**Hand-over note: joint purchasing office of the regional councils**

The councils want a robotic lawn mower for the grass round schools, nurseries and sheltered housing. Contract crews come every two weeks, and the grass is too long by then. The office buys by open tender and expects to call off 3,000 machines a year.

What they told us:

- Lawns are up to 1,500 m². Each must be gone over every second day, working only from 7 to 19 h, with 3 hours of mowing per charge.
- Banks rise up to 40%.
- Ground staff set the cut anywhere from 30 to 50 mm, about twice a season. Hand tools are acceptable.
- Docks and boundary wires are already in the ground. Each dock has two sprung contacts, 85 mm above the lawn and 210 mm apart, giving 29.4 V and 2 A. Its roof leaves an opening 520 mm wide and 350 mm high, with 750 mm of depth.
- One person carries the machine by one hand: 15 kg at most.
- It lives outdoors from April to October, protected to IP44, and goes home when it rains.
- Children will walk up to it. The tender asks for IEC 60335-2-107. The blade must stop within 2 seconds when somebody stops the machine by hand, takes hold of it to carry it, or lifts its front. Running into a person, it may push with no more than 250 N.
- The depot wants to see where each machine is, and needs room for a fleet number on the front.
- Council workshops change blades and wheels themselves with ordinary tools.

The tender's ceiling is 1,500 euros a machine without dock. We need a factory cost of 650 euros or less. Price carries half the marks.

Processes and suppliers are open.

## Design

Positions are x aft from the drive axle, y from the middle and z up from the lawn, in mm.

## What 1,500 m² and a 40% bank ask

1. **Cut 250 mm wide at 30 m/min.** A 12-hour day holds 3 h of mowing, 3.75 h of charging (7.5 Ah at 2 A) and 3 h more. At 0.25 m × 29.7 m/min that is 445 m²/h, or 5,340 m² in two days: 3.6 passes over the largest lawn. A random path then misses about e^-3.6, or 3%.
2. **Plan for 4.1 N m at each drive wheel.** The machine weighs 13.3 kg, or 130 N. At 40% (21.8°), with a rolling coefficient of 0.1, it needs 130 × (0.371 + 0.093) = 60 N, shared by two wheels with a radius of 135.
3. **Lift by one grip.** The whole weight, taken as 135 N, hangs on it.

## Fitting wheels and blade through a 520 mm opening

4. **Two driven wheels and one front castor.** Four driven wheels would grip better, but two more gearmotors with shafts add 2 × 1.135 kg. That makes 15.6 kg, over the limit, and costs two more drives.
5. **The blade turns ahead of the axle, at x -180.** Between the wheels it would shorten the machine. But the gearmotors, 116 long, meet there with 44 between them, and the blade motor's cup is 90 across. Widening to the full 520 opens that gap to 104, yet leaves no room for steering error under the dock's roof. With the blade ahead of the axle, the machine is 460 wide.
6. **The battery lies in the nose, at x -302.** It holds the castor down on a bank. With the centre of mass estimated at 98 ahead of the axle and 145 high, the castor still carries 130 × (98 × 0.928 - 145 × 0.371) / 358 = 13 N when it stands at 40%; rolling drag while it climbs takes about 4 N of that.
7. **Two skids under the rear guard limit tipping backward.** A trailing wheel with the castor's fork would touch where a bank starts more sharply than 8°, and unload the drive wheels. The guard therefore ends at x 170 and z 61, and its skids, at z 59, touch only at 23°. With the nose up that far on a 40% bank, the centre of mass is still 12 ahead of where the tyres touch, so the nose comes down again once the wheels stop. While they climb, rolling drag (0.1 × 135 × 0.928) uses up the 12, so the controller has to stop them when the castor drops.

## A dry box under a shell that moves

8. **A sealed tub carries everything, and the outer shell floats on it.** A single rigid body would save a moulding, but would need switches round its nose, each with a hole to seal. Here four rubber mounts let the shell move, and one Hall sensor under the cover reads a magnet on the shell.
9. **The mounts give 22 N/mm in all.** At 10 mm they push with 220 N; then a tongue on the bumper meets the castor's tower. The controller brakes both drive motors within the first 5 mm, or 10 ms at full speed, so that they don't push on to the stop.
10. **Materials follow the duty.** The tub, wheel rims and guard are PP-GF30, which is cheap and takes up little water. The shell is painted ASA for sunlight, the bumper tough PP, and the handle PA6-GF30 because the whole machine hangs on it.

## Drives that pull uphill in wet grass

11. **A bought 24 V planetary gearmotor for each wheel.** We count on 5.5 N m continuous and 12 peak, against 4.1 needed, at 35 rpm.
12. **Two 6001 bearings in a die-cast housing carry the wheel.** The tyre's middle lies 30 outside the outboard bearing. Half the weight, tripled for a knock, is 200 N × 30 = 6 N m; on a 12 mm shaft that is 35 MPa. A lip seal keeps water out.
13. **A sintered hub joins the shaft's flat to the moulded rim.** One M6 bolt releases the wheel.

## A cut set by hand, with the hand kept off the blade

14. **The blade motor drives directly.** It gives 0.35 N m at 3,600 rpm, or 132 W, without a belt. Its cup is cast aluminium and carries the heat out into the blade's wind.
15. **The cup slides on two 8 mm rods and an M8 spindle.** Staff turn the spindle from below with a long 6 mm hexagon key: 28 turns for 35 mm. A motor would do it twice a year and cost money every time we build one. The thread's lead angle is about 3°, so it holds itself.
16. **The blade is a four-point star of 2 mm stainless steel.** Small pivoting blades need less power but more frequent changes. Both edges of each tip are ground, so it can run either way.

## Stopping for hands and feet

17. **Distance and combs.** The blade's circle lies 157 behind the bumper's front. At the sides, combs of nine teeth reach down to z 23, and the shell's skirts behind them to z 21. At the lowest cut the blade's tips run at z 25; teeth that ended at z 33 would leave 8 mm open above them.
18. **Three ways to stop the blade.** These are a 50 mm button on top, a capacitive sensor in the grip, and the castor, which drops 10 when the nose is lifted and takes its magnet away from a Hall switch. Each acts through latches that cut the bridges without the controller; the windings then brake the blade.

## Dock, wire, rain and depot

19. **Seven cells in series.** 29.4 V / 4.2 V fixes this. Three in parallel give 25.9 × 7.5 = 194 Wh, and at 62 W that lasts 3.1 h. Two in parallel would last 2.1 h.
20. **Two stainless plates, 62 × 18, on the bumper's corners meet the dock.** Their middles are at z 86 and 210 apart.
21. **Other senses are bought or simple.** There are two coils low in the nose for the wire, two steel pins for rain, and a radio module with satellite position. An insert on the nose takes the fleet number in a recessed field.
22. **Cables.** Combs keep leads off the sliding cup, and the blade's cable has a loop for its 35 mm of travel. The shell's wiring ends in two different M12 plugs, so neither fits the other's socket.

## Making, at 3,000 a year

- **Large plastics:** injection moulded. A 60,000 euro mould, spread over five years, is 4 euros a piece.
- **Motor cup and axle housings:** die-cast, then bored or drilled.
- **Castor fork, blade, wheel plates, contacts and battery strap:** laser-cut, then bent, rolled or ground as needed.
- **Stem, spindle, pins, posts, spacers and blade hub:** turned.
- **Tyres, wiper and key mat:** pressed rubber. Flat seals are die-cut.
- **Wheel hubs:** sintered. **Circuit boards:** etched and populated.
- **Bought:** motors, pack, bearings, bushes, shaft seals, mounts, sensors, radio, connectors and screws.

## Assembly and service

1. Fit rods, coils, glands, castor and lift sensor to the tub.
2. Build the drives and screw them on from outside.
3. Fit spindle and cup, then wiper and ring.
4. Fit handle, and guard with corner blocks.
5. Fit boards, radio and battery, then close the cover with twelve screws.
6. Complete the shell, lower it on, drive four screws from below, and plug it in through the left wheel arch.
7. Fit the wheels, and the blade last.

A blade change is four M5 screws.

## Check against the brief

- **Lawn area:** 3.6 passes by calculation, but a random path leaves 3%, or 45 m², uncut. A path that fills these gaps has to be worked out; coverage to be tested.
- **3 h per charge:** 3.1 h at an estimated 62 W; to be tested. A pack that has lost 5% of its capacity falls short, so it must be larger.
- **40% bank:** torque met, 4.1 of 5.5 N m. Grip on wet grass is to be tested, and reverse slips earlier: nose downhill, the drive wheels carry 68 N and must hold 48 N, a grip of 0.7, also when driving down. Balance or tread must change. On firm ground the rear skids clear the start of such a bank, 22° against the 23° at which they touch, but tyres sunk by 2.4 let them touch; they must sit higher. The nose can rise just as far before they catch it, so the hold against tipping has to be tested. A sharp top is missed: the skirts, at z 21 midway between castor and drive wheels, touch where the ground breaks by more than 14°, and can lift the drive wheels. A top rounded to a radius of 0.7 m or more clears them. For sharper ones, skirts and combs that yield upward have to be designed.
- **Cut 30 to 50 mm:** met, 25 to 60.
- **Dock contacts:** met, with plates from z 77 to 95 for 85, and 210 apart.
- **Boundary wire:** coils fitted; the councils have yet to tell us its signal.
- **Opening and depth:** met, at about 460 of 520 wide, 307 of 350 high and 660 of 750 long.
- **15 kg:** 13.3 by estimate; to be weighed.
- **IP44:** to be tested. Return in rain: provided for.
- **IEC 60335-2-107 and 2 s stop:** to be tested. Teeth and skirts reach below the blade's tips at every cut; how they drag in grass and over the top of a bank has to be tested.
- **250 N push:** missed by this sum, and to be tested. The mounts take ½ × 22 × 10² = 1.1 J, while the machine at full speed carries 1.63 J. What damping doesn't absorb reaches the hard stop. Even with drive motors that brake within the first 5 mm, it needs softer mounts with more than 2 × (1.63 J + 178 N × 5 mm) / 250 N = 20 mm of travel; the 178 N are the motors' peak push, 2 × 12 N m / 0.135 m. These mounts, and room for their travel inside the shell, have still to be worked out.
- **Fleet number:** met, in a field about 140 × 60. **Position:** the radio is fitted, but its reception under cover and shell is to be tested.
- **Workshop changes:** met, with hexagon keys, a spanner, a 10 mm socket and fresh thread lock.
- **650 euros:** not costed; release needs a priced parts list. Two driven wheels, the hand-set spindle, PP-GF30 and skids instead of a trailing wheel serve it.

One more weak spot is the castor's tower. For a blow estimated at 600 N, its ribs come to about 68 of 80 MPa; this too must be tested. Summer heat weakens the plastic, so the ribs must be thicker.

The model that follows doesn't have the softer mounts and their room yet; release waits for them, for the other changes above, for a measured push and for a drive onto a 40% bank and over its top.

design.py (build123d, millimetres) builds the pieces and their assembly, and ends with product, the parts list, where each made piece names the folder of its shop programs. Its other words: bodies: what moves as one, the first standing still; joins: how the copies of a body hold; joints: a tree, each at 0 in the pose drawn; holds_by: the pair that keeps a setting, or hand, or load; lifted: off the floor for this move; stops: copies that meet at the end of a range; couples: gears, screws, belts and cables; rolls: how it runs on the floor; springs: their two ends; cables: drawn only; order: each copy with the way it comes from, and how far; show: about six seconds of the product at work; along: threaded on before the wire is fixed; in_place: wound, tied or threaded where it sits; yearly: how many are made in a year; spec: the ratings, loads, sizes and flows of such a product; drives: what moves each axis; tolerances: datums, sizes and fits that matter, by piece. Part 1 of 4:

FILE: design.py
"""Robotic lawn mower: two drive wheels, a front castor and a four-point star blade under a floating shell.

x runs aft from the drive axle, y across, z up from the lawn.
"""
import math
from bisect import bisect
from functools import cache

from build123d import *


SIDES = (-1, 1)
DRAFT, PIN_DRAFT, SEAT_LAND = 1.0, 0.6, 2.8
WALL = 3.0
AXLE_Z = 135

# ---- Shell. Its cross sections fan out about FAN from the nose to the tail.
FAN = (-140, 40)
FAN_FROM, FAN_TO, FAN_FOOT, FAN_SECTIONS = 8, 162, 58, 45
SPINE = [(-448, 80), (-443, 110), (-436, 143), (-425, 170), (-405, 190), (-376, 208), (-340, 226), (-302, 241), (-250, 259), (-190, 274),
         (-130, 285), (-75, 291), (-15, 294), (38, 290), (80, 274), (110, 250), (132, 219), (145, 188), (150, 155), (152, 130)]  # x, z
SHOULDER = [(-434, 80, 93), (-430, 111, 94), (-424, 139, 95), (-416, 166, 95), (-404, 185, 96), (-385, 200, 100), (-357, 213, 107), (-330, 224, 114),
            (-275, 243, 126), (-195, 265, 139), (-143, 277, 145), (-91, 285, 150), (-39, 288, 150), (12, 287, 148), (39, 283, 146), (66, 273, 143),
            (93, 256, 138), (122, 225, 130), (140, 190, 123), (146, 155, 119), (148, 130, 117)]  # x, z, half width
CREASE = [(4.6, 4.5), (5.4, 8)]  # the two steps below the shoulder: deep, wide
LEDGE = [(-410, 76, 4, 1), (-403, 114, 4, 1), (-394, 138, 5, 1), (-383, 158, 6, 1.5), (-370, 169, 8, 2.5), (-352, 175, 11, 4), (-320, 178, 14, 6),
         (-266, 182, 18, 7), (-213, 187, 20, 7), (-161, 192, 21, 7), (-100, 196, 21, 7), (-20, 188, 21, 7), (40, 150, 21, 7), (60, 100, 21, 7)]  # x, z, width, rise
FLANK = [(-420, 110), (-403, 126), (-380, 143), (-354, 158), (-322, 172), (-266, 191), (-213, 204), (-161, 210), (-100, 211), (0, 200), (80, 185)]  # x, half width
FLANK_Z, FLANK_LEAN, SIDE_BULGE = 125, 0.05, 2.0
SCOOP = [(-352, 222), (-334, 188, 8), (-146, 207, 12), (-72, 285), (-200, 285)]  # x, z, corner radius
SCOOP_DEEP = 1.3
BAND_Z0, BAND_SLOPE = 158, 0.112  # the sloping plane in which shell and bumper meet
ARCH_X, ARCH_R, ARCH_OPEN, ARCH_Y, ARCH_ROOT_Y, ARCH_EDGE, LEG_LEAN, LEG_Y = -3, 146.5, 138.3, 225, 100, 4, 5, 215
ARCH_END_Z, ARCH_END_Y, TAIL_Z = 176, 204, 156
SKIRT = [(-191, 21), (-113, 21), (-145, 99), (-154, 99)]  # x, z; like the comb, it reaches below the blade at its lowest
SKIRT_T, SKIRT_LIP = 2.5, (1.2, 4)
TAIL_BLOCK, TAIL_BEVEL = (151, 100, 30, 205), 7  # rear face, middle, width, top

# ---- Top panel and lid stand on the shell's crown
TRIM_WIDTH = [(-310, 48), (-258, 58), (-203, 66), (-149, 73), (-95, 78), (-42, 81), (-10, 82), (39, 79), (66, 75), (94, 68), (123, 57), (145, 44)]  # x, half width
TRIM_GAP, TRIM_LAND, TRIM_ROOM, TRIM_FLOOR, TRIM_HIGH, TRIM_BEVEL = 0.4, 1.8, 3.4, 5.3, 6.9, 6.0
CHANNEL_INSET, CHANNEL_FRONT_X, CHANNEL_END_Z = 27, -203, 238
PANEL_FRONT_X, SEAM_X, SEAM_GAP, LID_END_Z = -301, -17, 3.2, 209
PANEL_SCREWS = [(-255, 30, 248), (-45, 55, 280)]  # x, y, floor of the well
WELL_D, SPRUE_PAD = 13, (-26, 294.3, 11)  # pad: x, top, across
HINGE_POST_FOOT, HINGE_POST_TOP, HINGE_POST_HOLE = 260, 3.5, (9, 12.5)  # floor of its socket; top above the pin; depth tapped and drilled
HINGE_BORES, HINGE_HEEL = (2.98, 2.97), (-12.7, -5)  # reamed: tight in the post, a friction fit in the lid; ends of the open stop from the pin
HINGE_X, HINGE_Z, HINGE_Y, HINGE_PIN, HINGE_POST, HINGE_LUG, LID_OPEN = -0.5, 289.5, 50, (3, 16), 8, 3.2, 96
CATCH_X, CATCH_Z, CATCH_MAGNET, BUMP_MAGNET, GLUE_PLAY = 119, 231, (6, 2), (10, 3), 0.06
TROUGH = (-18.5, 8, 83.2, 272)  # from x, to x, half width, floor
LID_TAB = (151, 215, 223, 25)  # tip x, tip z, root z, half width
KEY_WELL = [(7.5, -68, 8), (106, -56, 8), (106, 56, 8), (7.5, 68, 8)]
KEY_WELL_Z = 243
STOP_X, STOP_D, STOP_Z, STOP_RIM, STOP_TILT, STOP_TRAVEL = -78, 50, 302, 2.2, 5, 3
STOP_WELL_D, STOP_WELL_Z, STOP_SKIRT_D, STOP_SEAT_Z, STOP_SPRING = 48, 266, 40, 295, (16, 1.0)
STOP_SPRING_FREE, STOP_GUIDE_Z, STOP_KEEPER = 36, 285, (15.8, 0.3)  # keeper washers: off the axis, under the guide
SWITCH_BEZEL, SWITCH_STEM = 3, (6, 13)  # height of the bezel; side and top of the square plunger
RAIN_X, RAIN_Y, RAIN_Z, RAIN_D, RAIN_HIGH, RAIN_DOME = -188, 6, 277, 6, 12, 2
RAIN_STUD = (4, 12)
RAIN_POCKET, RAIN_DRAIN = (15, 24), (-200.5, 2.5, 10)  # drain: x, long, wide
RAIN_WELL, RAIN_WELL_Z = (50, 36), 260
NOSE_INSERT = [(-85, 100), (85, 100), (79, 175, 12), (48, 187, 60), (-48, 187, 60), (-79, 175, 12)]  # y, z, corner radius
NOSE_FRAME, NOSE_HIGH, NOSE_FLOOR = 9, 4.4, 2.4
MOUNTS = [(-235, 150), (92, 150)]  # rubber mounts: x, y
MOUNT_D, MOUNT_H, MOUNT_THREAD, MOUNT_PLATE = 20, 30, 6, 2
BUMP_TRAVEL, SWAY = 10, 8
INSERT, INSERT_FLANGE, INSERT_TUBES, GUSSET = (8, 12.7), (11, 1.3), (13, 14), (1.8, 14)  # insert: its hole, length in all; tubes: bumper, mounts; gusset: thick, reach
MOUNT_LOW_STUD, MOUNT_LOW_NUT, MOUNT_TOP_STUD, MOUNT_TOP_NUT = [18], [], [], [6]

# ---- Bumper
BUMPER = [(-456, 0), (-453, 40), (-445, 76), (-429, 105), (-404, 131), (-378, 150), (-340, 170), (-305, 185), (-265, 198), (-205, 212), (-160, 218), (-130, 220)]  # x, y
BUMPER_LEAN, BUMPER_EDGE, BUMPER_FLANGE = 0.05, (3.5, 4.5), 32
CAP_X, CAP_Y, CAP_PROUD = -403, 66, 3
LIP_X, LIP_PROUD, LIP_Z = -314, 4, (69, 74)
BUMPER_FOOT_Z, COMB_X, COMB_END_X = 63, -354, -195
RECESS = [(-286, 150), (-272, 93, 8), (-120, 98), (-120, 150)]
RECESS_DEEP, RIB_X, RIB_PITCH, RIBS = 3.5, -270, 14.8, 8
TOOTH_X, TOOTH_PITCH, TEETH, TOOTH_W, TOOTH_Z = -338.5, 16.7, 9, 8, 23
TOOTH_RIB = (1.2, 4.5)  # thick, deep
BUMPER_SCREWS = [(-426, 50), (-310, 160), (-190, 190)]
CONTACT_AT, CONTACT_ANGLE, CONTACT_R, CONTACT = (-434.5, 104.8, 86), 36, 130, (62, 18, 1.0)  # middle of its back, heading, radius, length x height x sheet
CONTACT_CORNER, CONTACT_BEZEL = 2.5, (2.5, 1.6)  # bezel: wide, high
CONTACT_SEAT, CONTACT_HOLE = 3.9, (4.5, 8)  # from the plate to its washer; hole for its stud, and countersink for the weld

# ---- Drive wheel, about z, with the face of its disc at z = 0
WHEEL_Y, WHEEL_PHASE = 217, 9
TYRE_R, TREAD_R, SHOULDER_R, TYRE_Z = 135, 131, 128, (-1, -47)
BEAD_R, TYRE_BORE_R = 109, 106.8  # the tyre is moulded 2 per cent under its seat on the rim
LUGS, LUG_W, LUG_PHASE = 22, 12, 270
DISC_R, DISC_FACE_R, DISC_SCREW_R, DISC_SCREWS, DISC_RIBS, DISC_RIB_R = 115, 107.5, 97.5, 8, 16, (28, 85.5)
DISC_DISH, DISC_SEAT, DISC_LIP = (40, 1.0), 1.0, 4.5
PLATE_R, PLATE_T = 103, 2
HUB_AF, HUB_Z, HUB_BOLT_HOLE = 22, (-37, -WALL - PLATE_T), 6.6
HUB_NOSE = (13, -WALL - 0.3)  # it ends inside the wheel plate, which the washer therefore clamps to the hub's shoulder
HUB_RIB = (2, 4.5, 0.04)  # ribs in the rim's socket that grip the hub: wide, off the middle of each flat, crushed
WHEEL_WASHER, DISC_BOSS = (6.4, 18, 1.6), (27, 1)
RIM_KEYS, RIM_FLANGE_R, RIM_WALL = 8, 117, 2.5

# ---- Handle, rear guard and corner blocks
HANDLE = [(115, -146, 4), (135, -140, 10), (193, -70, 14), (193, 70, 14), (135, 140, 10), (115, 146, 4)]
HANDLE_WINDOW = [(100, -84), (169, -54, 10), (169, 54, 10), (100, 84)]
HANDLE_TOP, HANDLE_SLOPE, HANDLE_DEEP = (193, 119), 0.21, 17
HANDLE_SCREWS, TONGUE_T = [(68, 98), (98, 98)], 4
KEEL_Y, KEEL = (86, 110), [(58, 89), (60, 84), (98, 74), (120, 74), (135, 90), (135, 94), (116, 94), (116, 89)]  # two ribs under each tongue: y; x, z
GRIP_SENSOR_AT, GRIP_SENSOR, GRIP_SCREW, GRIP_LEAD = (181, 0, 101.5), (30, 14, 10), 19, (176, 106.5)  # lead: x, z
# The guard and its skids clear the start of a 40% bank, and catch the machine if it tips backward; grass and water fall out through the slot
GUARD = [(56, -161, 8), (135, -166), (170, -166, 8), (170, 166, 8), (135, 166), (56, 161, 8)]
GUARD_Z, GUARD_RIM, GUARD_SLOT, GUARD_PEG = 61, 7, (130, 29), (150, 167, 59)
CORNER = [(136, 94, 3), (168, 94, 5), (168, 148, 5), (152, 162, 2), (149, 122, 8), (136, 112, 3)]
CORNER_TOP, CORNER_SCREWS = 88, [(152, 106), (159, 138)]
LATTICE_TOP, LATTICE_Y, CORNER_SLOPE = 81, (117, 127, 147), (134, 24)  # slope of the top: from y, angle

# ---- Castor
ROLLER_D, ROLLER_W = 65, 38
CASTOR_X, TRAIL = -384, 26
FORK_HIGH, FORK_T, FORK_HALF, COLLAR = 43, 2.5, 13, 3
FORK_BOLT_HOLE, SPACER = 8.2, (8.2, 11.8)
FLOOR_Z = 92  # underside of the drive bay
# The castor's stem turns and slides in two bushes, and drops when the nose is lifted; its magnet then leaves the lift sensor
CASTOR_BUSH, CASTOR_DROP, CASTOR_TUBE = (10, 12, 10, 18), 10, (18.6, 144)  # bush: bore, outside, long, flange; tube: across, top
STEM_D, STEM_COLLAR, STEM_STUD, STEM_HOLE = 9.9, 16, (8, 13.5), (9, 12.5)  # stud: thread, long; hole: tapped, drilled
LIFT_MAGNET, LIFT_SENSOR, LIFT_SCREW = (16, 4.5, 7), (16, 14, 10), 25  # magnet: across, high, stud
BUSH_FLANGE, BUSH_PLAY = 1, 0.05

# ---- Chassis tub and inner cover
TUB = [(115, -122, 16), (115, 122, 16), (-275, 122, 50), (-348, 78, 24), (-348, -78, 24), (-275, -122, 50)]
RIM_Z, BELLY_Z, RAMP_X, FLANGE = 175, 112, (-58, -42), 16
COVER_SCREWS = [(125.5, 55), (60, 132.5), (-55, 132.5), (-160, 132.5), (-258, 132.5), (-358.5, 48)]
COVER_WALL, ROOF_Z, ROOF_FRONT = 2.7, 206, [(-350, 186), (-312, 206)]
SEAL_GROOVE, SEAL_T = (-2.5, 3.5, 3.3), 5  # inner and outer edge from the tub's wall, depth
COVER_PEG_AT, COVER_PEG = (-210, 132.5), (5, 7)  # two pegs on the flange, in a hole and a slot, guide the cover onto seal and rods
CONSOLE, CONSOLE_Z, CONSOLE_PLAY = (22, 98, 45), 246, (BUMP_TRAVEL + 2, 6)  # play in the shell: ahead, aft
TOWER_D, TOWER_Z = 40, 104
TOWER_RIB = (12, 3.6, 9)  # two ribs tie the castor's tower to flange, nose wall and belly: off the middle, thick, reach behind the nose
COIL_AT, COIL_POST, COIL = (-322, 62), (34, 52), (20, 24)  # place; post across and its foot; coil across and long
COIL_Z, COIL_HOLE = 64, 4  # each coil is screwed through its core to a boss in its post
SOCKETS = {"Signal": (-58, -92), "Dock": (-98, -92)}  # for the two harnesses of the shell; a hand reaches them through the left wheel arch
NOSE_SLANT = math.degrees(math.atan2(TUB[2][1] - TUB[3][1], TUB[2][0] - TUB[3][0]))
GLANDS = {"lift": (*(0.7 * aft + 0.3 * ahead for aft, ahead in zip(TUB[2][:2], TUB[3][:2])), 148), "handle": (TUB[0][0], 78, 118)}  # in the nose's right wall and in the rear wall
GLAND_HEADINGS = {"lift": 90 + NOSE_SLANT, "handle": 0}
GLAND, GLAND_HOLE, DRAIN_AT = (8, 22), 12.2, (-22, 0)  # gland: length of its thread, height
COMBS_X, COMB_SLOTS, LEAD_Z, LEAD_D = (-245, -157), (57, 66, 75), 151, 4  # the combs that keep the leads off the motor cup
VENT_AT, BUMP_AT, BUMP_SCREW, BUMP_BOSS = (-110, 60), (-290, 0), 12, 7.8
BUMP_GAP, BUMP_TUBE = 5, 13.6  # the shell's magnet stands in a tube over the sensor, which reads how far and which way it is pushed
# A cable tie holds both charge leads up on that tube, clear of lawn, castor and blade
DOCK_LEAD_D, TIE_Z, TIE_STRAP, TIE_HEAD = 3, 224, (2.5, 1), (3.6, 5, 4.7)  # strap: wide, thick; head: high, long, wide

# ---- Drive unit, about z, with the face of the gearhead at z = 0
DRIVE_Y, DRIVE_SCREW, DRIVE_FLANGE, DRIVE_RING, GASKET_T = 138, 27, (68, 5), (54, 61), 3
GEARHEAD, DRIVE_MOTOR, GEARHEAD_SCREW_R = (52, 58), (45, 58), 22  # across, long
SHAFT_D, SHAFT_FLAT, SHAFT_FLAT_Z, SHAFT_END = 12, 4.5, 40, 71
NOSE_D, NOSE_END, AXLE_BEARING_Z, AXLE_SEAL_Z = 35, 39, (3, 21), 38.5
AXLE_SEAL_D, AXLE_SPACER_BORE = 22, 24
AXLE_SLEEVE = (12.2, 15.8)  # between the inner rings, so that the force that fits the shaft passes no ball: bore, outside
BEARING_6001, BEARING_608 = (12, 17.1, 28, 8), (8, 12.5, 22, 7)  # bore, inner ring, outside, width
AXLE_BEARING_GAP, AXLE_GAP_BAND = AXLE_BEARING_Z[1] - AXLE_BEARING_Z[0] - BEARING_6001[3], 0.02  # length of sleeve and spacer, plus or minus

# ---- Cutting unit, drawn at its greatest height
BLADE_X, BLADE_Z, BLADE_R, BLADE_T, HEIGHT_TRAVEL = -180, 66, 125, 2, 35
BLADE_TIP, BLADE_VALLEY, BLADE_BEND, BLADE_BEVEL = 20, 46, (72, 6.5, 3), (78, 25, 0.3)  # bend: radius from the axis, angle, inner radius; bevel: from, angle, land
BLADE_VALLEY_R, BLADE_HOLES, BLADE_HUB_BORE = 12, (14.2, 5.5), (8.02, 1, 4.5)  # holes: pilot, screws; bore: across, its floor, screw hole
BLADE_SCREW_R, BLADE_PILOT, BLADE_HUB = 15, 14, ((44, 8), (22, 16))  # flange and boss: across, high
CUP_D, CUP_Z, CUP_FLOOR, CUP_LUG, CUP_DRAFT = 90, (92, 188), 4, 22, 0.5
TICK_PITCH, TICK_DEEP = 5, (0.4, 0.25)  # scale of the cutting height on the cup, read at the wiper's lip; the tens are longer
BLADE_MOTOR, BLADE_MOTOR_SCREW_R, SET_SCREW_Z = (57, 70), 22, 12
ROD_AT, ROD, ROD_BUSH, ROD_LUG, ROD_SOCKET_Z = (-240, 27), (8, 90), (8, 10, 7.5, 15), (161, 195), 197  # the rods stand in the tub and end in sockets of the cover
ROD_PLAY, ROD_FLOAT, ROD_BOSS_GAP = 0.03, 0.4, 0.8  # a side, in a socket and along a slot; under the bushes at the lowest setting
SPINDLE_X, SPINDLE_BOSS_Z, SPINDLE_HEAD = -251, 124, (16, 11)
KEY_SOCKET = (6.1, 6, 6.3, 8)  # for a long 6 mm hexagon key, ISO 2936: across flats, deep, pilot hole, its depth
# The cup stops on the spindle's shoulder below and on two nuts above, locked against each other, so that the key's force stays in the spindle
SPINDLE_THREAD, SPINDLE_PITCH, SPINDLE_PLAY, SPINDLE_TIP, SPINDLE_NUT = 8, 1.25, 0.2, 10.5, (13, 4)  # nut: across flats, high
SPINDLE_JOURNAL, SPINDLE_EDGE, SPINDLE_LEAD_IN = (10, CUP_Z[1] - CUP_LUG - HEIGHT_TRAVEL), 0.2, (1.5, 20)  # journal: across, shoulder; lead-in for the O-ring: long, angle
SPINDLE_GROOVES = {"O-ring": (7.85, 117, 2), "lower clip": (8, SPINDLE_BOSS_Z, 1.05), "thread relief": (6.2, SPINDLE_JOURNAL[1], 3)}  # root, lower wall, width
WIPER, WIPER_GAP, WIPER_LIP = (87.8, 105, 4), 3.4, 1.5  # wiper: across its lip, outside, flange; how far the lip hangs below the flange
WIPER_RING, WIPER_SCREW_R, WIPER_SCREWS, WIPER_PHASE = (96, 112, 3), 62, 4, 45  # ring: inside, outside, sheet

# ---- Battery and boards
PACK_X, PACK, PACK_Z, PACK_LEAD_D = -302, (68, 134, 58), 121, 6  # in the nose, where it keeps the castor on the lawn up a bank
STRAP, STRAP_FOOT_Z, STRAP_SCREW_Y, PAD_T = (24, 1.5), PACK_Z + 6, 81, 6
STRAP_BEND, STRAP_END_Y, STRAP_HOLE = 2, 88, 4
PCB_T = 1.6
MAIN_AT, MAIN, MAIN_SCREWS = (-82, 0, 127), (90, 210), [(-39, 99), (17, 99), (-39, 27), (17, 27)]
FRONT_AT, FRONT_TURN, FRONT, FRONT_SCREWS = (-196, 98, 125), -90, (28, 120), [(0, 55)]
KEYS_AT, KEYS, KEYS_SCREWS, KEY_PITCH, KEY_COUNT = (79, 0, 235.9), (28, 84), [(x, y) for x in (-10.5, 10.5) for y in (0, 38)], 13, 5
MAT_HIGH, MAT_WEB = 6.5, 0.5  # the board squeezes the frame of the key mat by 11 per cent
DISPLAY_X, DISPLAY_Z, DISPLAY_HOLES, WINDOW = 44, 235, (15.5, 37.5), (28, 76, 1.5)
RADIO_AT, RADIO, RADIO_SCREW = (66, 55, 105), (56, 36, 12), 34
# Plugs on the boards: kind, x, y on the board, heading
MAIN_PLUGS = {"left drive": ("Motor", 34, -66, 90), "right drive": ("Motor", 34, 66, 90), "blade": ("Motor", -34, 0, 270), "battery": ("Battery", 34, 0, 90),
              "charge": ("Charge", -37, -86, 270), "stop": ("Four-way", -37, -56, 90), "rain": ("Two-way", -37, -40, 90), "front": ("Six-way", -37, 48, 90),
              "keys": ("Six-way", 37, 42, 90), "radio": ("Four-way", -37, 68, 90), "bump": ("Five-way", -37, 84.5, 90),
              "lift": ("Three-way", -26, 34, 0), "handle": ("Three-way", 37, 27, 90), "heat": ("Two-way", -37, 16.5, 90)}
FRONT_PLUGS = {"left coil": ("Two-way", -5, -42, 90), "right coil": ("Two-way", -5, 42, 90), "main": ("Six-way", 7, 0, 90)}
KEYS_PLUGS = {"main": ("Six-way", 8.5, -14, 90), "display": ("Four-way", 8.5, 14, 90)}
PLUGS = {"Motor": (15.7, 7.4, 17), "Battery": (12.7, 7.4, 17), "Charge": (6.7, 7.4, 17),
         "Two-way": (7.4, 5.8, 10), "Three-way": (9.9, 5.8, 10), "Four-way": (12.4, 5.8, 10), "Five-way": (14.9, 5.8, 10), "Six-way": (17.4, 5.8, 10)}  # long, wide, high when mated


# ================================================================ Drawing aids

def smooth(table):
    """The natural cubic spline through a table of (t, value)."""
    t, v = zip(*sorted(table))
    n, h = len(t), [b - a for a, b in zip(t, t[1:])]
    up, rhs, bend = [0.0] * n, [0.0] * n, [0.0] * n
    for i in range(1, n - 1):
        pivot = 2 * (h[i - 1] + h[i]) - h[i - 1] * up[i - 1]
        up[i] = h[i] / pivot
        rhs[i] = (6 * ((v[i + 1] - v[i]) / h[i] - (v[i] - v[i - 1]) / h[i - 1]) - h[i - 1] * rhs[i - 1]) / pivot
    for i in range(n - 2, 0, -1):
        bend[i] = rhs[i] - up[i] * bend[i + 1]

    def value(at):
        i = min(max(bisect(t, at) - 1, 0), n - 2)
        b = (at - t[i]) / h[i]
        return (1 - b) * v[i] + b * v[i + 1] + (((1 - b) ** 3 - 1 + b) * bend[i] + (b ** 3 - b) * bend[i + 1]) * h[i] ** 2 / 6
    return value


def tan(degrees):
    return math.tan(math.radians(degrees))


def polar(r, degrees, centre=(0, 0)):
    return centre[0] + r * math.cos(math.radians(degrees)), centre[1] + r * math.sin(math.radians(degrees))


def both(points):
    """Each point on the left and on the right, or once if it lies in the middle."""
    return [(p[0], s * p[1], *p[2:]) for p in points for s in (SIDES if p[1] else [1])]


def rect(x0, x1, y0, y1, r=0):
    return [(x0, y0, r), (x1, y0, r), (x1, y1, r), (x0, y1, r)]


def outline(corners, grow=0.0):
    """The face inside corners (u, v) or (u, v, radius), with its sides moved out by grow."""
    if sum(a[0] * b[1] - b[0] * a[1] for a, b in zip(corners, corners[1:] + corners[:1])) < 0:
        corners = corners[::-1]
    points, turns = [Vector(*c[:2]) for c in corners], []
    for i, p in enumerate(points):
        come, go = (p - points[i - 1]).normalized(), (points[(i + 1) % len(points)] - p).normalized()
        out = Vector(come.Y + go.Y, -come.X - go.X) / (1 + come.dot(go))
        way, r = math.copysign(1, come.cross(go).Z), corners[i][2] if len(corners[i]) > 2 else 0
        p, r = p + out * grow, r and max(r + way * grow, 0.5)
        back = r * math.sqrt((1 - come.dot(go)) / (1 + come.dot(go)))
        turns.append((p - come * back, p + out.normalized() * way * r * (1 - out.length), p + go * back, r))
    edges = []
    for i, (a, middle, b, r) in enumerate(turns):
        edges += [Edge.make_line(turns[i - 1][2], a)] + ([Edge.make_three_point_arc(a, middle, b)] if r else [])
    return Face(Wire(edges))


def slab(face, z0, z1, draft=0.0):
    """A prism along z that narrows by its draft from z0 toward z1."""
    face = outline(face) if isinstance(face, list) else face
    way = Vector(0, 0, abs(z1 - z0))
    solid = Solid.extrude_taper(face, way, draft) if draft else Solid.extrude(face, way)
    return (solid if z1 > z0 else solid.mirror(Plane.XY)).translate((0, 0, z0))


def across(face, y0, y1, draft=0.0):
    """The same along y, from an outline in x and z."""
    return slab(face, -y0, -y1, draft).rotate(Axis.X, 90)


def along(face, x0, x1, draft=0.0):
    """The same along x, from an outline in y and z."""
    return slab(face, x0, x1, draft).moved(Plane.YZ.location)


def post(x, y, d, z0, z1, draft=0.0):
    """A round post or core pin, d across at z0, that narrows by its draft toward z1 (widens, if negative)."""
    base, high = Plane((x, y, z0), (1, 0, 0), (0, 0, math.copysign(1, z1 - z0))), abs(z1 - z0)
    return Solid.make_cone(d / 2, d / 2 - high * tan(draft), high, base) if draft else Solid.make_cylinder(d / 2, high, base)


def core_pin(x, y, d, mouth, tip):
    """The drafted pin that forms a hole for a thread-cutting screw; it is d across at half its length."""
    return post(x, y, d + abs(tip - mouth) * tan(PIN_DRAFT), mouth, tip, PIN_DRAFT)


def seat(x, y, d, floor, mouth):
    """The core of a press fit: a parallel land at its floor, and draft from there to its mouth."""
    way, long = math.copysign(1, mouth - floor), abs(mouth - floor)
    profile = [(0, 0), (d / 2, 0), (d / 2, SEAT_LAND), (d / 2 + (long - SEAT_LAND) * tan(PIN_DRAFT), long), (0, long)]
    return turned([(r, floor + way * z) for r, z in profile]).translate((x, y, 0))


def peg(x, z, d, y0, y1, draft=0.0):
    """The same along y."""
    return post(x, z, d, -y0, -y1, draft).rotate(Axis.X, 90)


def turned(profile):
    """A solid of revolution about z, from corners (radius, z) or (radius, z, corner radius)."""
    return Solid.revolve(outline(profile).rotate(Axis.X, 90), 360, Axis.Z)


def pair(*solids):
    """The right-hand solids and their mirror images."""
    return [*solids, *(s.mirror(Plane.XZ) for s in solids)]


def stroke(points):
    return Edge.make_line(*points) if len(points) == 2 else Edge.make_spline(list(points), parameters=list(range(len(points))))


def spread(a, b, count):
    return [a + (b - a) * k / (count - 1) for k in range(count)]


# ================================================================ Surfaces of the shell

def fan_angle(x, z):
    return math.degrees(math.atan2(z - FAN[1], FAN[0] - x))


def fan_point(angle, r, y):
    return Vector(FAN[0] - r * math.cos(math.radians(angle)), y, FAN[1] + r * math.sin(math.radians(angle)))


def rail(rows, column=None):
    """A column of the rows, or their distance from the fan's centre, by fan angle."""
    return smooth([(fan_angle(*row[:2]), row[column] if column else math.dist(row[:2], FAN)) for row in rows])


spine_r, shoulder_r, shoulder_y = rail(SPINE), rail(SHOULDER), rail(SHOULDER, 2)
ledge_r, ledge_wide, ledge_rise = rail(LEDGE), rail(LEDGE, 2), rail(LEDGE, 3)
flank_y, trim_y = smooth(FLANK), smooth(TRIM_WIDTH)


def band_z(x):
    return BAND_Z0 + BAND_SLOPE * x


def crown(angle, y):
    return spine_r(angle) - (spine_r(angle) - shoulder_r(angle)) * (y / shoulder_y(angle)) ** 2, y


def flank(angle, r):
    p = fan_point(angle, r, 0)
    return r, flank_y(p.X) - FLANK_LEAN * (p.Z - FLANK_Z)


def strip(k, angle, u):
    """(radius, y) at u from 0 to 1 down strip k of the right half: crown, bevel, step, side, ledge, flank."""
    top, edge = crown(angle, shoulder_y(angle)), flank(angle, ledge_r(angle))
    rails = [top, *((top[0] - deep, top[1] + wide) for deep, wide in CREASE), (edge[0] + ledge_rise(angle), edge[1] - ledge_wide(angle)), edge]
    if k == 0:
        return crown(angle, u * top[1])
    if k == 5:
        return flank(angle, edge[0] + u * (FAN_FOOT - edge[0]))
    (r0, y0), (r1, y1) = rails[k - 1], rails[k]
    return r0 + u * (r1 - r0), y0 + u * (y1 - y0) + (k == 3) * SIDE_BULGE * 4 * u * (1 - u) * min((r0 - r1) / 70, 1)


def outward(k, angle, u):
    """The strip's normal within its section, as (radius, y), and how far along it one millimetre of wall reaches."""
    p, q, ahead = strip(k, angle, u), strip(k, angle, u + 1e-4), strip(k, angle + 0.01, u)
    n = Vector(q[1] - p[1], p[0] - q[0]).normalized()
    return n, math.hypot(1, (n.X * (ahead[0] - p[0]) + n.Y * (ahead[1] - p[1])) / (p[0] * math.radians(0.01)))


def hood_section(angle, wall):
    def inside(k, u):
        n, reach = outward(k, angle, u)
        return Vector(*strip(k, angle, u)) - n * wall * reach

    def mitre(k):
        (m, a), (n, b) = outward(k, angle, 1), outward(k + 1, angle, 0)
        return Vector(*strip(k, angle, 1)) - Vector(a * n.Y - b * m.Y, b * m.X - a * n.X) * wall / m.cross(n).Z

    corners = [inside(0, 0), *(mitre(k) for k in range(5)), inside(5, 1) + Vector(-wall, 0)]
    right = []
    for k, count in enumerate((4, 2, 2, 4, 2, 7)):
        first, last = corners[k] - inside(k, 0), corners[k + 1] - inside(k, 1)
        right.append([fan_point(angle, *tuple(inside(k, u) + first * (1 - u) + last * u)[:2]) for u in spread(0, 1, count)])
    left = [[Vector(p.X, -p.Y, p.Z) for p in run[::-1]] for run in right[::-1]]
    return Wire([stroke(run) for run in (*left[:-1], left[-1] + right[0][1:], *right[1:], [right[-1][-1], left[0][0]])])


@cache
def hood(wall=0.0):
    """The body between the arches, or the room inside a wall of that thickness."""
    return Solid.make_loft([hood_section(a, wall) for a in spread(FAN_FROM, FAN_TO, FAN_SECTIONS)])


def above_crown(angle, y, high):
    r = crown(angle, y)[0]
    tilt = math.hypot(1, (crown(angle + 0.01, y)[0] - r) / (r * math.radians(0.01)), (crown(angle, y + 0.01)[0] - r) / 0.01)
    return fan_point(angle, r + high * tilt, y)


def crown_plate(first, last, half_width, steps):
    """A solid that follows the crown between two fan angles; steps are (inset, height) from its underside up to its top."""
    wires = []
    for angle in spread(first, last, max(round((last - first) / 3.5), 9)):
        half = half_width(fan_point(angle, spine_r(angle), 0).X)
        side = [[above_crown(angle, s * (half - inset), high) for inset, high in steps] for s in SIDES]
        under, over = ([above_crown(angle, u * (half - steps[i][0]), steps[i][1]) for u in spread(-1, 1, 7)] for i in (0, -1))
        wires.append(Wire([stroke(under[::-1]), *map(stroke, zip(side[0], side[0][1:])), stroke(over), *map(stroke, zip(side[1][::-1], side[1][-2::-1]))]))
    return Solid.make_loft(wires)


def scoop():
    """The shallow recess in the right side panel: deepest at the ledge, running out below the shoulder."""
    wires = []
    for angle in spread(30, 108, 21):
        floor = [fan_point(angle, r, y + SCOOP_DEEP * (0.45 - 1.6 * u)) for u in spread(0.05, 1, 5) for r, y in [strip(3, angle, u)]]
        out = [floor[-1], floor[-1] + Vector(0, 8, 0), floor[0] + Vector(0, 8, 0), floor[0]]
        wires.append(Wire([stroke(floor), *map(stroke, zip(out, out[1:]))]))
    return Solid.make_loft(wires).intersect(across(SCOOP, 100, 230)).solids()[0]


def arch_outline(r, foot_z):
    """Side view of the wheel arch: an arc whose ends run on straight and spread toward the floor."""
    centre = (ARCH_X, AXLE_Z)
    front, rear = Vector(*polar(r, 180 - LEG_LEAN, centre)), Vector(*polar(r, LEG_LEAN, centre))
    feet = [p + Vector(s * tan(LEG_LEAN), -1) * (p.Y - foot_z) for s, p in zip(SIDES, (front, rear))]
    return Face(Wire([Edge.make_three_point_arc(rear, (ARCH_X, AXLE_Z + r), front), stroke([front, feet[0]]), stroke(feet), stroke([feet[1], rear])]))


def arch_face(inset=0.0):
    """The outer face of the right arch; it leans in by its draft."""
    return Plane((0, ARCH_Y - inset, SKIRT[2][1]), (1, 0, 0), (0, 1, tan(DRAFT)))


@cache
def arch(wall=0.0):
    root_r = ARCH_R - wall + (ARCH_Y - ARCH_ROOT_Y) * tan(0.5)
    barrel = across(arch_outline(root_r, SKIRT[2][1] - 8 - 5 * wall), ARCH_ROOT_Y, ARCH_Y + 5, 0.5).split(arch_face(wall), Keep.BOTTOM)
    rim = barrel.faces().sort_by(Axis.Y)[-1].edges().sort_by(Axis.Z)[1:]
    return barrel.fillet(max(ARCH_EDGE - wall, 1), rim)


def under_band(x0=-600, x1=-60, lift=0.0, half=300):
    return across([(x0, 0), (x1, 0), (x1, band_z(x1) + lift), (x0, band_z(x0) + lift)], -half, half)


def arch_leg_room():
    """What is kept of the right arch below the bumper's top edge."""
    return along([(LEG_Y + 5, 10), (300, 10), (300, 170), (LEG_Y - 4, 170)], -200, -100)


def tail_cuts():
    step = along([(ARCH_END_Y - 10, TAIL_Z - 10), (300, TAIL_Z - 10), (300, ARCH_END_Z), (ARCH_END_Y, ARCH_END_Z)], 0, 300)
    return [slab(rect(-100, 300, -300, 300), 0, TAIL_Z), *pair(step)]


def skirt():
    """The triangular guard ahead of the right wheel: face plate, front return and a lip along its foot."""
    (x0, z0), (x1, _), (x2, z1), (x3, _) = SKIRT
    lip_out, lip_high = SKIRT_LIP
    plate = across(SKIRT, LEG_Y - 4, ARCH_Y + 8).split(arch_face(-SKIRT_T), Keep.BOTTOM).cut(along([(0, 0), (LEG_Y + 5.5, 0), (LEG_Y - 4, 170), (0, 170)], -200, -100))
    plate = plate.fillet(2.5, plate.faces().sort_by(Axis.Y)[-1].edges().sort_by(Axis.X)[0:1])
    slope = (x3 - x0) / (z1 - z0)
    room = across([(x0 + 3.4 - 5 * slope, z0 - 5), (x1 + 20, z0 - 5), (x1 + 20, z1 + 5), (x3 + 3.4 + 5 * slope, z1 + 5)], 200, 240).split(arch_face(), Keep.BOTTOM)
    face_y = ARCH_Y + SKIRT_T + (z1 - z0) * tan(DRAFT)
    lip = along([(face_y - 1, z0), (face_y + lip_out, z0), (face_y + lip_out - 0.1, z0 + lip_high - 1), (face_y - 1, z0 + lip_high + 1)], x0 + 6, x1 - 3)
    return plate.cut(room).fuse(lip)


def tail_block(wall=0.0):
    x, y, wide, top = TAIL_BLOCK
    block = slab(outline(rect(x - 40, x, y - wide / 2, y + wide / 2, 6), -wall), TAIL_Z - 8, top - wall, 2)
    block = block.fillet(max(3.5 - wall, 0.8), block.faces().sort_by(Axis.Z)[-1].edges())
    for side in SIDES:
        block = block.split(Plane((x, y + side * (wide / 2 - TAIL_BEVEL), top), z_dir=(0, side, 1)).offset(-wall), Keep.BOTTOM)
    return block


def shell_wells(grow=0.0):
    """The wells sunk into the crown, under panel and lid; grown by the wall they are the lumps that show inside."""
    top = 310
    wells = [slab(outline(plan, grow + (top - z) * tan(DRAFT)), top, z - grow, DRAFT) for plan, z in (
        (KEY_WELL, KEY_WELL_Z), (rect(TROUGH[0], TROUGH[1], -TROUGH[2], TROUGH[2], 2), TROUGH[3]),
        (rect(RAIN_X - 12, RAIN_X - 12 + RAIN_WELL[0], -RAIN_WELL[1] / 2, RAIN_WELL[1] / 2, 5), RAIN_WELL_Z))]
    rounds = [(STOP_X, 0, STOP_WELL_Z, STOP_WELL_D), (CATCH_X, 0, CATCH_Z, WELL_D + 1), *((*p, WELL_D) for p in both(PANEL_SCREWS))]
    sockets = [post(HINGE_X, s * HINGE_Y, HINGE_POST + 0.1 + 2 * grow, HINGE_POST_FOOT - grow, TROUGH[3] + 1, -PIN_DRAFT) for s in SIDES]
    return wells + sockets + [post(x, y, d + 2 * grow, z - grow, top, -DRAFT) for x, y, z, d in rounds]


def insert_feet():
    """Where the flanges of the threaded inserts bear: first the bumper's, a little above its top, then those of the rubber mounts."""
    return [(x, y, band_z(x) + 1) for x, y in both(BUMPER_SCREWS)] + [(x, y, RIM_Z + MOUNT_H) for x, y in both(MOUNTS)]


def insert_tube(x, y, foot):
    """The tube for an insert; four gussets brace those of the rubber mounts."""
    (hole, long), end, (thick, reach) = INSERT, foot + INSERT_FLANGE[1], GUSSET
    on_mount = foot > RIM_Z
    d = INSERT_TUBES[on_mount]
    tube = post(x, y, d, end, foot + 75, -0.5)
    if on_mount:
        blade = slab(rect(0, 2 * reach, -thick / 2, thick / 2), end + 1, foot + 74, -0.5).intersect(across([(0, end + 2), (d / 2 + 1, end + 2), (reach, end + 22), (reach + 1, foot + 74), (0, foot + 74)], -5, 5)).solids()[0]
        tube = tube.fuse(*(blade.rotate(Axis.Z, 90 * k).translate((x, y, 0)) for k in range(4)))
    return tube.cut(seat(x, y, hole, foot + long + 1.5, foot), post(x, y, hole - 0.2, foot, foot + 76, 0.5))


def make_shell():
    with BuildPart() as outside:
        add([hood(), *pair(arch(), tail_block()), post(SPRUE_PAD[0], 0, SPRUE_PAD[2], SPRUE_PAD[1], SPRUE_PAD[1] - 2, -10)])
        add(pair(scoop()), mode=Mode.SUBTRACT)
        add(shell_wells(), mode=Mode.SUBTRACT)
    with BuildPart() as room:
        add([hood(WALL), *pair(arch(WALL), tail_block(WALL))])
        add(shell_wells(WALL), mode=Mode.SUBTRACT)
        # Tubes for the inserts of bumper and rubber mounts, and for the magnet of the bump sensor
        add([insert_tube(x, y, z) for x, y, z in insert_feet()], mode=Mode.SUBTRACT)
        foot = ROOF_Z + BUMP_GAP
        bores = [post(*BUMP_AT, BUMP_MAGNET[0] + GLUE_PLAY, foot - 1, foot + BUMP_MAGNET[1]), post(*BUMP_AT, 9, foot, 271, PIN_DRAFT)]
        add(post(*BUMP_AT, BUMP_TUBE, foot, 270, -PIN_DRAFT).cut(*bores), mode=Mode.SUBTRACT)
    with BuildPart() as shell:
        add(outside.part)
        add(room.part, mode=Mode.SUBTRACT)
        add(under_band().cut(*pair(arch_leg_room())), mode=Mode.SUBTRACT)
        add([across(arch_outline(ARCH_OPEN, 20), s * 170, s * 260) for s in SIDES], mode=Mode.SUBTRACT)
        add(tail_cuts(), mode=Mode.SUBTRACT)
        add(pair(skirt()))
        # Seat of the catch's magnet, and the holes in the floors of the wells
        cores = [post(CATCH_X, 0, CATCH_MAGNET[0] + GLUE_PLAY, CATCH_Z - CATCH_MAGNET[1], CATCH_Z + 1)]
        holes = [(*p, 4) for p in both(PANEL_SCREWS)] + [(HINGE_X, s * HINGE_Y, HINGE_POST_FOOT, 4.4) for s in SIDES]
        holes += [(STOP_X, 0, STOP_WELL_Z, 16.2), (STOP_X - 17, 0, STOP_WELL_Z, 4), (RAIN_X + 30, 0, RAIN_WELL_Z, 9)]
        (x0, x1, half), (ahead, aft) = CONSOLE, CONSOLE_PLAY
        add(cores + [post(x, y, d, z - WALL - 0.5, z + 0.5) for x, y, z, d in holes], mode=Mode.SUBTRACT)
        add(slab(rect(x0 - ahead, x1 + aft, -half - SWAY, half + SWAY, 12), KEY_WELL_Z + 0.5, KEY_WELL_Z - WALL - 0.5, DRAFT), mode=Mode.SUBTRACT)
    return shell.part


# ================================================================ Panel, lid and nose insert

def trim_body(first, last):
    return crown_plate(first, last, trim_y, [(0, TRIM_GAP), (0.1, TRIM_LAND), (TRIM_BEVEL, TRIM_HIGH)])


def trim_room(first, last):
    return crown_plate(first, last, trim_y, [(2.4, -2), (4.5, TRIM_ROOM)])


def trim_channel(first, last):
    return crown_plate(first, last, trim_y, [(CHANNEL_INSET + 2.5, TRIM_FLOOR), (CHANNEL_INSET - 2.5, TRIM_HIGH + 2)])


def make_top_panel():
    first, last = fan_angle(PANEL_FRONT_X - 8, 238), fan_angle(SEAM_X + 15, 295)
    nose_z = 243
    plan = [(PANEL_FRONT_X - 6, -40, 8), (PANEL_FRONT_X + 30, -110), (60, -160), (60, 160), (PANEL_FRONT_X + 30, 110), (PANEL_FRONT_X - 6, 40, 8)]
    with BuildPart() as panel:
        add(trim_body(first, last))
        add(slab(plan, nose_z - 10, nose_z + 70, 25), mode=Mode.INTERSECT)
        add(trim_room(first - 1, last + 1).intersect(slab(outline(plan, -3), nose_z - 10, nose_z + 70, 25)), mode=Mode.SUBTRACT)
        # Screw bosses, the guide of the stop cap and the floor under the rain pins
        pocket = rect(RAIN_X - RAIN_POCKET[0] / 2, RAIN_X + RAIN_POCKET[0] / 2, -RAIN_POCKET[1] / 2, RAIN_POCKET[1] / 2, 2)
        x, long, wide = RAIN_DRAIN
        drain = rect(x - long / 2, x + long / 2, -wide / 2, wide / 2, 0.8)
        ceiling = crown_plate(first, last, trim_y, [(2, TRIM_ROOM + 0.8), (2, 40)])
        below = [post(x, y, 6.8, z, z + 30, -PIN_DRAFT).cut(post(x, y, 2.9, z - 1, z + 31, PIN_DRAFT)) for x, y, z in both(PANEL_SCREWS)]
        below += [post(STOP_X, 0, STOP_SKIRT_D + 4, STOP_GUIDE_Z, STOP_Z + 5, -DRAFT), *(slab(outline(plan, 2.6), RAIN_Z + 10, RAIN_Z - 2.5, DRAFT) for plan in (pocket, drain))]
        add([solid.cut(ceiling) for solid in below])
        add([post(STOP_X, 0, STOP_SKIRT_D, STOP_GUIDE_Z - 1, STOP_Z + 5, -DRAFT), slab(outline(pocket, 0.2), RAIN_Z + 10, RAIN_Z, DRAFT)], mode=Mode.SUBTRACT)
        add([slab(drain, RAIN_Z + 6, RAIN_Z - 3, DRAFT), *(post(RAIN_X, s * RAIN_Y, 4.2, RAIN_Z - 4, RAIN_Z + 1) for s in SIDES)], mode=Mode.SUBTRACT)
        add(trim_channel(fan_angle(CHANNEL_FRONT_X, 275), last + 1), mode=Mode.SUBTRACT)
        split(bisect_by=Plane.YZ.offset(SEAM_X), keep=Keep.BOTTOM)
    return panel.part


def lid_end():
    """What lies under the lid's rear edge and its finger tab."""
    x, z, _, _ = LID_TAB
    return across([(100, 150), (200, 150), (200, z + 20), (x, z), (x - 6, z - 1), (x - 7, LID_END_Z), (100, LID_END_Z)], -150, 150)


def lid_tab(wall=0.0):
    """The finger tab, or the room under it."""
    x, z, root_z, half = LID_TAB
    block = slab(outline(rect(x - 26, x, -half, half, 3), -wall), LID_END_Z - 2 - wall, root_z + 6, DRAFT)
    return block.split(Plane((x, 0, z + 3.5), z_dir=(0.35, 0, 1)).offset(-wall), Keep.BOTTOM)

def make_lid(drilled=True):
    """Not drilled: the moulding, without the bores for the hinge pins."""
    first, last = fan_angle(SEAM_X - 8, 295), fan_angle(142, 192)
    with BuildPart() as lid:
        add(trim_body(first, last))
        add(lid_tab().cut(crown_plate(last - 12, last + 2, trim_y, [(2, -20), (2, TRIM_ROOM + 0.8)])))
        add(lid_tab(2.2), mode=Mode.SUBTRACT)
        add(trim_room(first - 1, last + 1), mode=Mode.SUBTRACT)
        add(trim_channel(first - 1, fan_angle(120, CHANNEL_END_Z)), mode=Mode.SUBTRACT)
        # Hinge lugs, the heels that lie against the posts when the lid is open, and the post of the magnet catch
        ceiling = crown_plate(first, last, trim_y, [(2, TRIM_ROOM + 0.8), (2, 40)])
        toe, heel = ((HINGE_X + x, HINGE_Z + (HINGE_POST / 2 + polar(x, LID_OPEN)[0]) / polar(1, LID_OPEN)[1]) for x in HINGE_HEEL)
        front = [(toe[0] - 0.4, HINGE_Z + 15), toe]
        cheek = [*front, (HINGE_X - 3.6, HINGE_Z - 4, 3.5), (HINGE_X + 3.6, HINGE_Z - 4, 3.5), (HINGE_X + 9, HINGE_Z + 15)]
        add(pair(across([*front, heel, (heel[0] + 2, HINGE_Z + 15)], HINGE_Y - 6, HINGE_Y + 6).cut(ceiling)))
        for side in SIDES:
            y = HINGE_Y + side * (HINGE_POST / 2 + 0.4 + HINGE_LUG / 2)
            lug = slab(rect(HINGE_X - 15, HINGE_X + 10, y - HINGE_LUG / 2 - 0.15, y + HINGE_LUG / 2 + 0.15), HINGE_Z + 15, HINGE_Z - 5, 0.5).intersect(across(cheek, 0, 100)).solids()[0]
            add([solid.cut(ceiling) for solid in pair(lug)])
        add(post(CATCH_X, 0, 8.8, CATCH_Z, CATCH_Z + 25, -PIN_DRAFT).cut(ceiling, post(CATCH_X, 0, 5.4, CATCH_Z - 1, CATCH_Z + 26, PIN_DRAFT)))
        if drilled:
            add(pair(peg(HINGE_X, HINGE_Z, HINGE_BORES[1], HINGE_Y - 10, HINGE_Y + 10)), mode=Mode.SUBTRACT)
        add(post(CATCH_X, 0, CATCH_MAGNET[0] + GLUE_PLAY, CATCH_Z - 1, CATCH_Z + CATCH_MAGNET[1]), mode=Mode.SUBTRACT)
        add(lid_end(), mode=Mode.SUBTRACT)
        split(bisect_by=Plane.YZ.offset(SEAM_X + SEAM_GAP), keep=Keep.TOP)
    return lid.part


def make_nose_insert():
    def layer(low, high):
        return crown_plate(10, 33, lambda x: 92, [(0, low), (0, high)])
    with BuildPart() as insert:
        add(layer(-2, NOSE_HIGH))
        add(along(NOSE_INSERT, -395, -460, DRAFT), mode=Mode.INTERSECT)
        window = [(y, max(z, band_z(-440) + 2), *r) for y, z, *r in NOSE_INSERT]
        add(layer(NOSE_FLOOR, NOSE_HIGH + 3).intersect(along(outline(window, -NOSE_FRAME + 2), -460, -395, 3)), mode=Mode.SUBTRACT)
        add([under_band(lift=0.5), hood().translate((-0.05, 0, 0))], mode=Mode.SUBTRACT)
    return insert.part


# ================================================================ Bumper

bumper_run = [(-k, x, -y) for k, (x, y) in enumerate(BUMPER) if k] + [(k, x, y) for k, (x, y) in enumerate(BUMPER)]
bumper_x, bumper_y = smooth([(k, x) for k, x, y in bumper_run]), smooth([(k, y) for k, x, y in bumper_run])
bumper_t = smooth([(x, k) for k, (x, y) in enumerate(BUMPER) if k > 4])


def bumper_point(t, out, height):
    """The point that lies out from the plan curve, on the leaning face, at height(x)."""
    p = Vector(bumper_x(t), bumper_y(t))
    n = Vector(bumper_y(t - 0.01) - bumper_y(t + 0.01), bumper_x(t + 0.01) - bumper_x(t - 0.01)).normalized()
    q = p + n * (out + BUMPER_LEAN * (band_z(p.X) - height(p.X)))
    return Vector(q.X, q.Y, height(q.X))


def bumper_mass(levels, past=0.0):
    """A solid inside the bumper's plan; levels are (out, height) from the bottom up."""
    wires, end = [], len(BUMPER) - 1 + past
    for out, height in levels:
        points = [bumper_point(t, out, height) for t in spread(-end, end, 4 * len(BUMPER) - 3)]
        wires.append(Wire([stroke(points), stroke([points[-1], points[0]])]))
    return Solid.make_loft(wires, ruled=True)


def level(z):
    return lambda x: z


def below_band(drop):
    return lambda x: band_z(x) - drop


def bumper_body(wall=0.0):
    """The band with its two proud corner caps, foot lip and side recesses, or the room inside its wall."""
    wide, deep = BUMPER_EDGE
    foot, past = level(TOOTH_Z - 8 - wall), wall / 10

    def band(out):
        return bumper_mass([(out - wall, foot), (out - wall, below_band(deep + 0.4 * wall)), (out - wide - 0.6 * wall, below_band(wall))], past)

    def lip(out):
        return bumper_mass([(out + LIP_PROUD - wall, foot), (out + LIP_PROUD - wall, level(LIP_Z[0] - 0.4 * wall)), (out - 2 - wall, level(LIP_Z[1] + 2 - 0.4 * wall))], past)

    def ahead_of(x, lean):
        return across([(-500, 0), (x - 0.9 * wall + lean * 85, 0), (x - 0.9 * wall - lean * 85, 170), (-500, 170)], -250, 250)

    with BuildPart() as body:
        add(band(0))
        add(lip(0).intersect(ahead_of(LIP_X, 0.03)))
        middle = along([(s * (CAP_Y + 0.9 * wall + dy), z) for s, dy, z in ((-1, -6, 0), (1, -6, 0), (1, 6, 170), (-1, 6, 170))], -500, -100)
        add(band(CAP_PROUD).cut(middle).fuse(lip(CAP_PROUD - 0.5)).intersect(ahead_of(CAP_X + 4, 0.1)))
        floor = bumper_mass([(-RECESS_DEEP - wall, foot), (-RECESS_DEEP - wall, below_band(1.5 + wall)), (-RECESS_DEEP - wall - 5, below_band(wall - 3.5))], past + 0.1)
        add(pair(across(outline(RECESS, wall), 150, 240).cut(floor)), mode=Mode.SUBTRACT)
    return body.part


def comb_cut():
    """All that lies below the bumper's lower edge, between its teeth and behind its ends."""
    edge = [(-500, BUMPER_FOOT_Z), (COMB_X, BUMPER_FOOT_Z)]
    for k in range(TEETH):
        x, half = TOOTH_X + k * TOOTH_PITCH, TOOTH_W / 2
        edge += [(x - half - 0.6, BUMPER_FOOT_Z, 2)] * bool(k) + [(x - half + 0.1, TOOTH_Z, 1.5), (x + half - 0.1, TOOTH_Z, 1.5), (x + half + 0.6, BUMPER_FOOT_Z, 2)]
    (x0, z0), _, _, (x3, z3) = SKIRT
    edge += [(COMB_END_X, BUMPER_FOOT_Z, 2), (x0 - 2.5, z0 + 2), (x0, z0 + 2), (x3 - 0.8, z3 + 0.4), (x3 - 0.8 + 60 * tan(LEG_LEAN), z3 + 60)]
    return across(edge + [(-60, z3 + 60), (-60, 0), (-500, 0)], -300, 300)


def tooth_rib(x):
    """The rib behind a tooth of the comb."""
    (thick, deep), y, foot = TOOTH_RIB, bumper_y(bumper_t(x)), TOOTH_Z + 3
    blade = slab(rect(x - thick / 2, x + thick / 2, 140, 240), foot - 1, 150, -0.5)
    return blade.intersect(along([(235, foot), (y, foot), (y - deep, BUMPER_FOOT_Z), (y - deep - 1, 145), (235, 145)], x - 5, x + 5)).solids()[0]


def contact_place(side=1):
    """x along the contact plate, y up, z out of the bumper's corner; the origin lies in the middle of the plate's back."""
    x, y, z = CONTACT_AT
    nx, ny = polar(1, 180 - CONTACT_ANGLE)
    return Plane((x, side * y, z), (-side * ny, nx, 0), (nx, side * ny, 0)).location


def contact_drum(out):
    return Solid.make_cylinder(CONTACT_R + out, 60, Plane((0, -30, -CONTACT_R), (1, 0, 0), (0, 1, 0)))


def bumper_screw_z(x):
    return band_z(x) - WALL - 0.6


def contact_window(grow):
    """The right contact plate as seen from the front, with room round it."""
    long, high, _ = CONTACT
    inner, outer = ((contact_place() * Pos(s * long / 2, 0, z)).position.Y for s, z in ((1, -4), (-1, -2.4)))
    return outline(rect(inner, outer, CONTACT_AT[2] - high / 2, CONTACT_AT[2] + high / 2, CONTACT_CORNER), grow)


def make_bumper(drilled=True):
    """Not drilled: the moulding, without the holes for the contacts' studs."""
    bezel_wide, bezel_high = CONTACT_BEZEL
    back = CONTACT_AT[0] + 32
    with BuildPart() as bumper:
        add(bumper_body())
        # Ribs in the side recesses
        for k in range(RIBS):
            low = bumper_point(bumper_t(RIB_X + k * RIB_PITCH + 2), -RECESS_DEEP - 0.3, level(91))
            top = bumper_point(bumper_t(RIB_X + k * RIB_PITCH + 0.5), -RECESS_DEEP - 0.3, below_band(6))
            add(pair(Solid.make_cone(2.1, 1.1, (top - low).length, Plane(low, z_dir=top - low))))
        # Bezels round the contact plates
        add(pair(along(contact_window(0.8 + bezel_wide), back, back - 60, PIN_DRAFT).intersect(contact_drum(bezel_high).moved(contact_place())).solids()[0]))
        add(bumper_body(WALL).cut(*pair(*(tooth_rib(TOOTH_X + k * TOOTH_PITCH) for k in range(TEETH)))), mode=Mode.SUBTRACT)
        # Seats of the contact nuts and of the screws under the flange
        pad = Solid.extrude(outline([(-CONTACT_SEAT, -5), (-2, -5), (-3.2, 20), (-CONTACT_SEAT - 0.1, 20), (-CONTACT_SEAT, 5)]), Vector(0, 0, 12)).moved(Plane((6, 0, 0), (0, 0, 1), (-1, 0, 0)).location)
        add(pair(pad.moved(contact_place())))
        add([post(x, y, 13.5, band_z(x) - 1.5, bumper_screw_z(x), DRAFT) for x, y in both(BUMPER_SCREWS)])
        add([post(x, y, 12, band_z(x) - 1.5, band_z(x) + 1, DRAFT) for x, y in both(BUMPER_SCREWS)])
        add([post(x, y, 7.6, bumper_screw_z(x) - 1, band_z(x) + 2, PIN_DRAFT) for x, y in both(BUMPER_SCREWS)], mode=Mode.SUBTRACT)
        if drilled:
            r, sink = (d / 2 for d in CONTACT_HOLE)
            add(pair(turned([(0, -CONTACT_SEAT - 1), (r, -CONTACT_SEAT - 1), (r, r - sink), (sink + 2, 2), (0, 2)]).moved(contact_place())), mode=Mode.SUBTRACT)
        # A tongue of the flange meets the castor's tower at the end of the shell's travel
        tongue = slab(rect(BUMPER[0][0], CASTOR_X - TOWER_D / 2 + 1 - BUMP_TRAVEL, -24, 24, 6), 70, 140)
        add(bumper_mass([(-BUMPER_FLANGE, level(80)), (-BUMPER_FLANGE, below_band(-5))], 0.5).cut(tongue), mode=Mode.SUBTRACT)
        add(comb_cut(), mode=Mode.SUBTRACT)
        add(pair(along(contact_window(0.9), back - 60, back, PIN_DRAFT).cut(contact_drum(0).moved(contact_place()))), mode=Mode.SUBTRACT)
    return bumper.part


def make_charging_contact():
    long, high, sheet = CONTACT
    with BuildPart() as plate:
        with BuildSketch(Plane.XY.offset(-8)):
            RectangleRounded(long, high, CONTACT_CORNER)
        extrude(amount=12)
        add(contact_drum(sheet), mode=Mode.INTERSECT)
        add(contact_drum(0), mode=Mode.SUBTRACT)
    return plate.part


# ================================================================ Drive wheel

def make_tyre():
    outer, inner = TYRE_Z
    middle, half = (outer + inner) / 2, (outer - inner) / 2
    with BuildPart() as tyre:
        with BuildSketch(Plane.XZ):
            add(outline([(TYRE_BORE_R, inner), (SHOULDER_R, inner, 2), (TREAD_R - 0.3, inner + 5, 3), (TREAD_R, middle), (TREAD_R - 0.3, outer - 5, 3), (SHOULDER_R, outer, 2),
                         (DISC_R + 1.5, outer, 1), (DISC_R + 0.4, outer - 3.3), (TYRE_BORE_R, outer - 3.3)]))
        revolve(axis=Axis.Z)
        # Cross-shaped lugs
        bar = along(rect(-LUG_W / 2, LUG_W / 2, 0.2 - half, half - 0.2), SHOULDER_R - 2.5, TYRE_R, 9)
        cross = along([(-11, 0), (0, -5), (11, 0), (0, 5)], TREAD_R - 2, TYRE_R - 0.6, 9)
        with Locations((0, 0, middle)), PolarLocations(0, LUGS, LUG_PHASE):
            add(bar.fuse(cross))
        # Pockets from the inboard side let the tread flex; keys drive it
        with PolarLocations(0, LUGS, LUG_PHASE + 180 / LUGS):
            add(slab([(BEAD_R + 2.5, -14.2, 2), (TREAD_R - 6.5, -15.8, 2), (TREAD_R - 5.3, 0), (TREAD_R - 6.5, 15.8, 2), (BEAD_R + 2.5, 14.2, 2), (BEAD_R + 3.6, 0)], inner - 1, outer - 6.5, 0.5), mode=Mode.SUBTRACT)
        with PolarLocations(TYRE_BORE_R, RIM_KEYS, 180 / RIM_KEYS):
            add(slab(rect(-1.3, 1, -3, 3), inner + 3, outer - 3.3))
    return tyre.part


def make_wheel_disc():
    dish_d, dish = DISC_DISH
    (r0, r1), (boss_d, boss), bore = DISC_RIB_R, DISC_BOSS, WHEEL_WASHER[1] / 2 + 0.4
    with BuildPart() as disc:
        with BuildSketch(Plane.XZ):
            add(outline([(bore, -WALL), (PLATE_R + 1, -WALL), (PLATE_R + 1.5, -DISC_LIP), (DISC_R, -DISC_LIP), (DISC_R - 0.1, -1.2, 1), (DISC_R - 2.6, -1.2, 1), (DISC_R - 3.4, -2.3, 0.6), (DISC_FACE_R + 1.5, -2.3, 0.6),
                         (DISC_FACE_R, 0, 1.5), (dish_d / 2, 0), (dish_d / 2 - 0.6, -dish), (boss_d / 2, -dish), (boss_d / 2 - 0.8, boss, 0.8), (bore + 0.6, boss)]))
        revolve(axis=Axis.Z)
        # Sixteen ribs, each slotted down to the bright wheel plate
        with BuildSketch():
            with PolarLocations((r0 + r1) / 2, DISC_RIBS):
                SlotCenterToCenter(r1 - r0, 8.6)
        extrude(amount=0.7, taper=40)
        with PolarLocations((r0 + r1) / 2, DISC_RIBS):
            add(slab(outline(rect(-(r1 - r0) / 2 - 3, (r1 - r0) / 2 + 3, -3, 3, 2.9)), 1, -WALL - 0.5, 17), mode=Mode.SUBTRACT)
        with PolarLocations(DISC_SCREW_R, DISC_SCREWS):
            add([post(0, 0, 10, -DISC_SEAT, 1, -10), post(0, 0, 4.4, -5, 0)], mode=Mode.SUBTRACT)
        # Three windows for the clips of a hub cap
        with PolarLocations(dish_d / 2 - 2.6, 3, 45):
            add(slab(rect(-1.3, 1.3, -4.5, 4.5), -4, 0), mode=Mode.SUBTRACT)
    return disc.part


def hexagon(flats):
    return [polar(flats / math.sqrt(3), 60 * k) for k in range(6)]
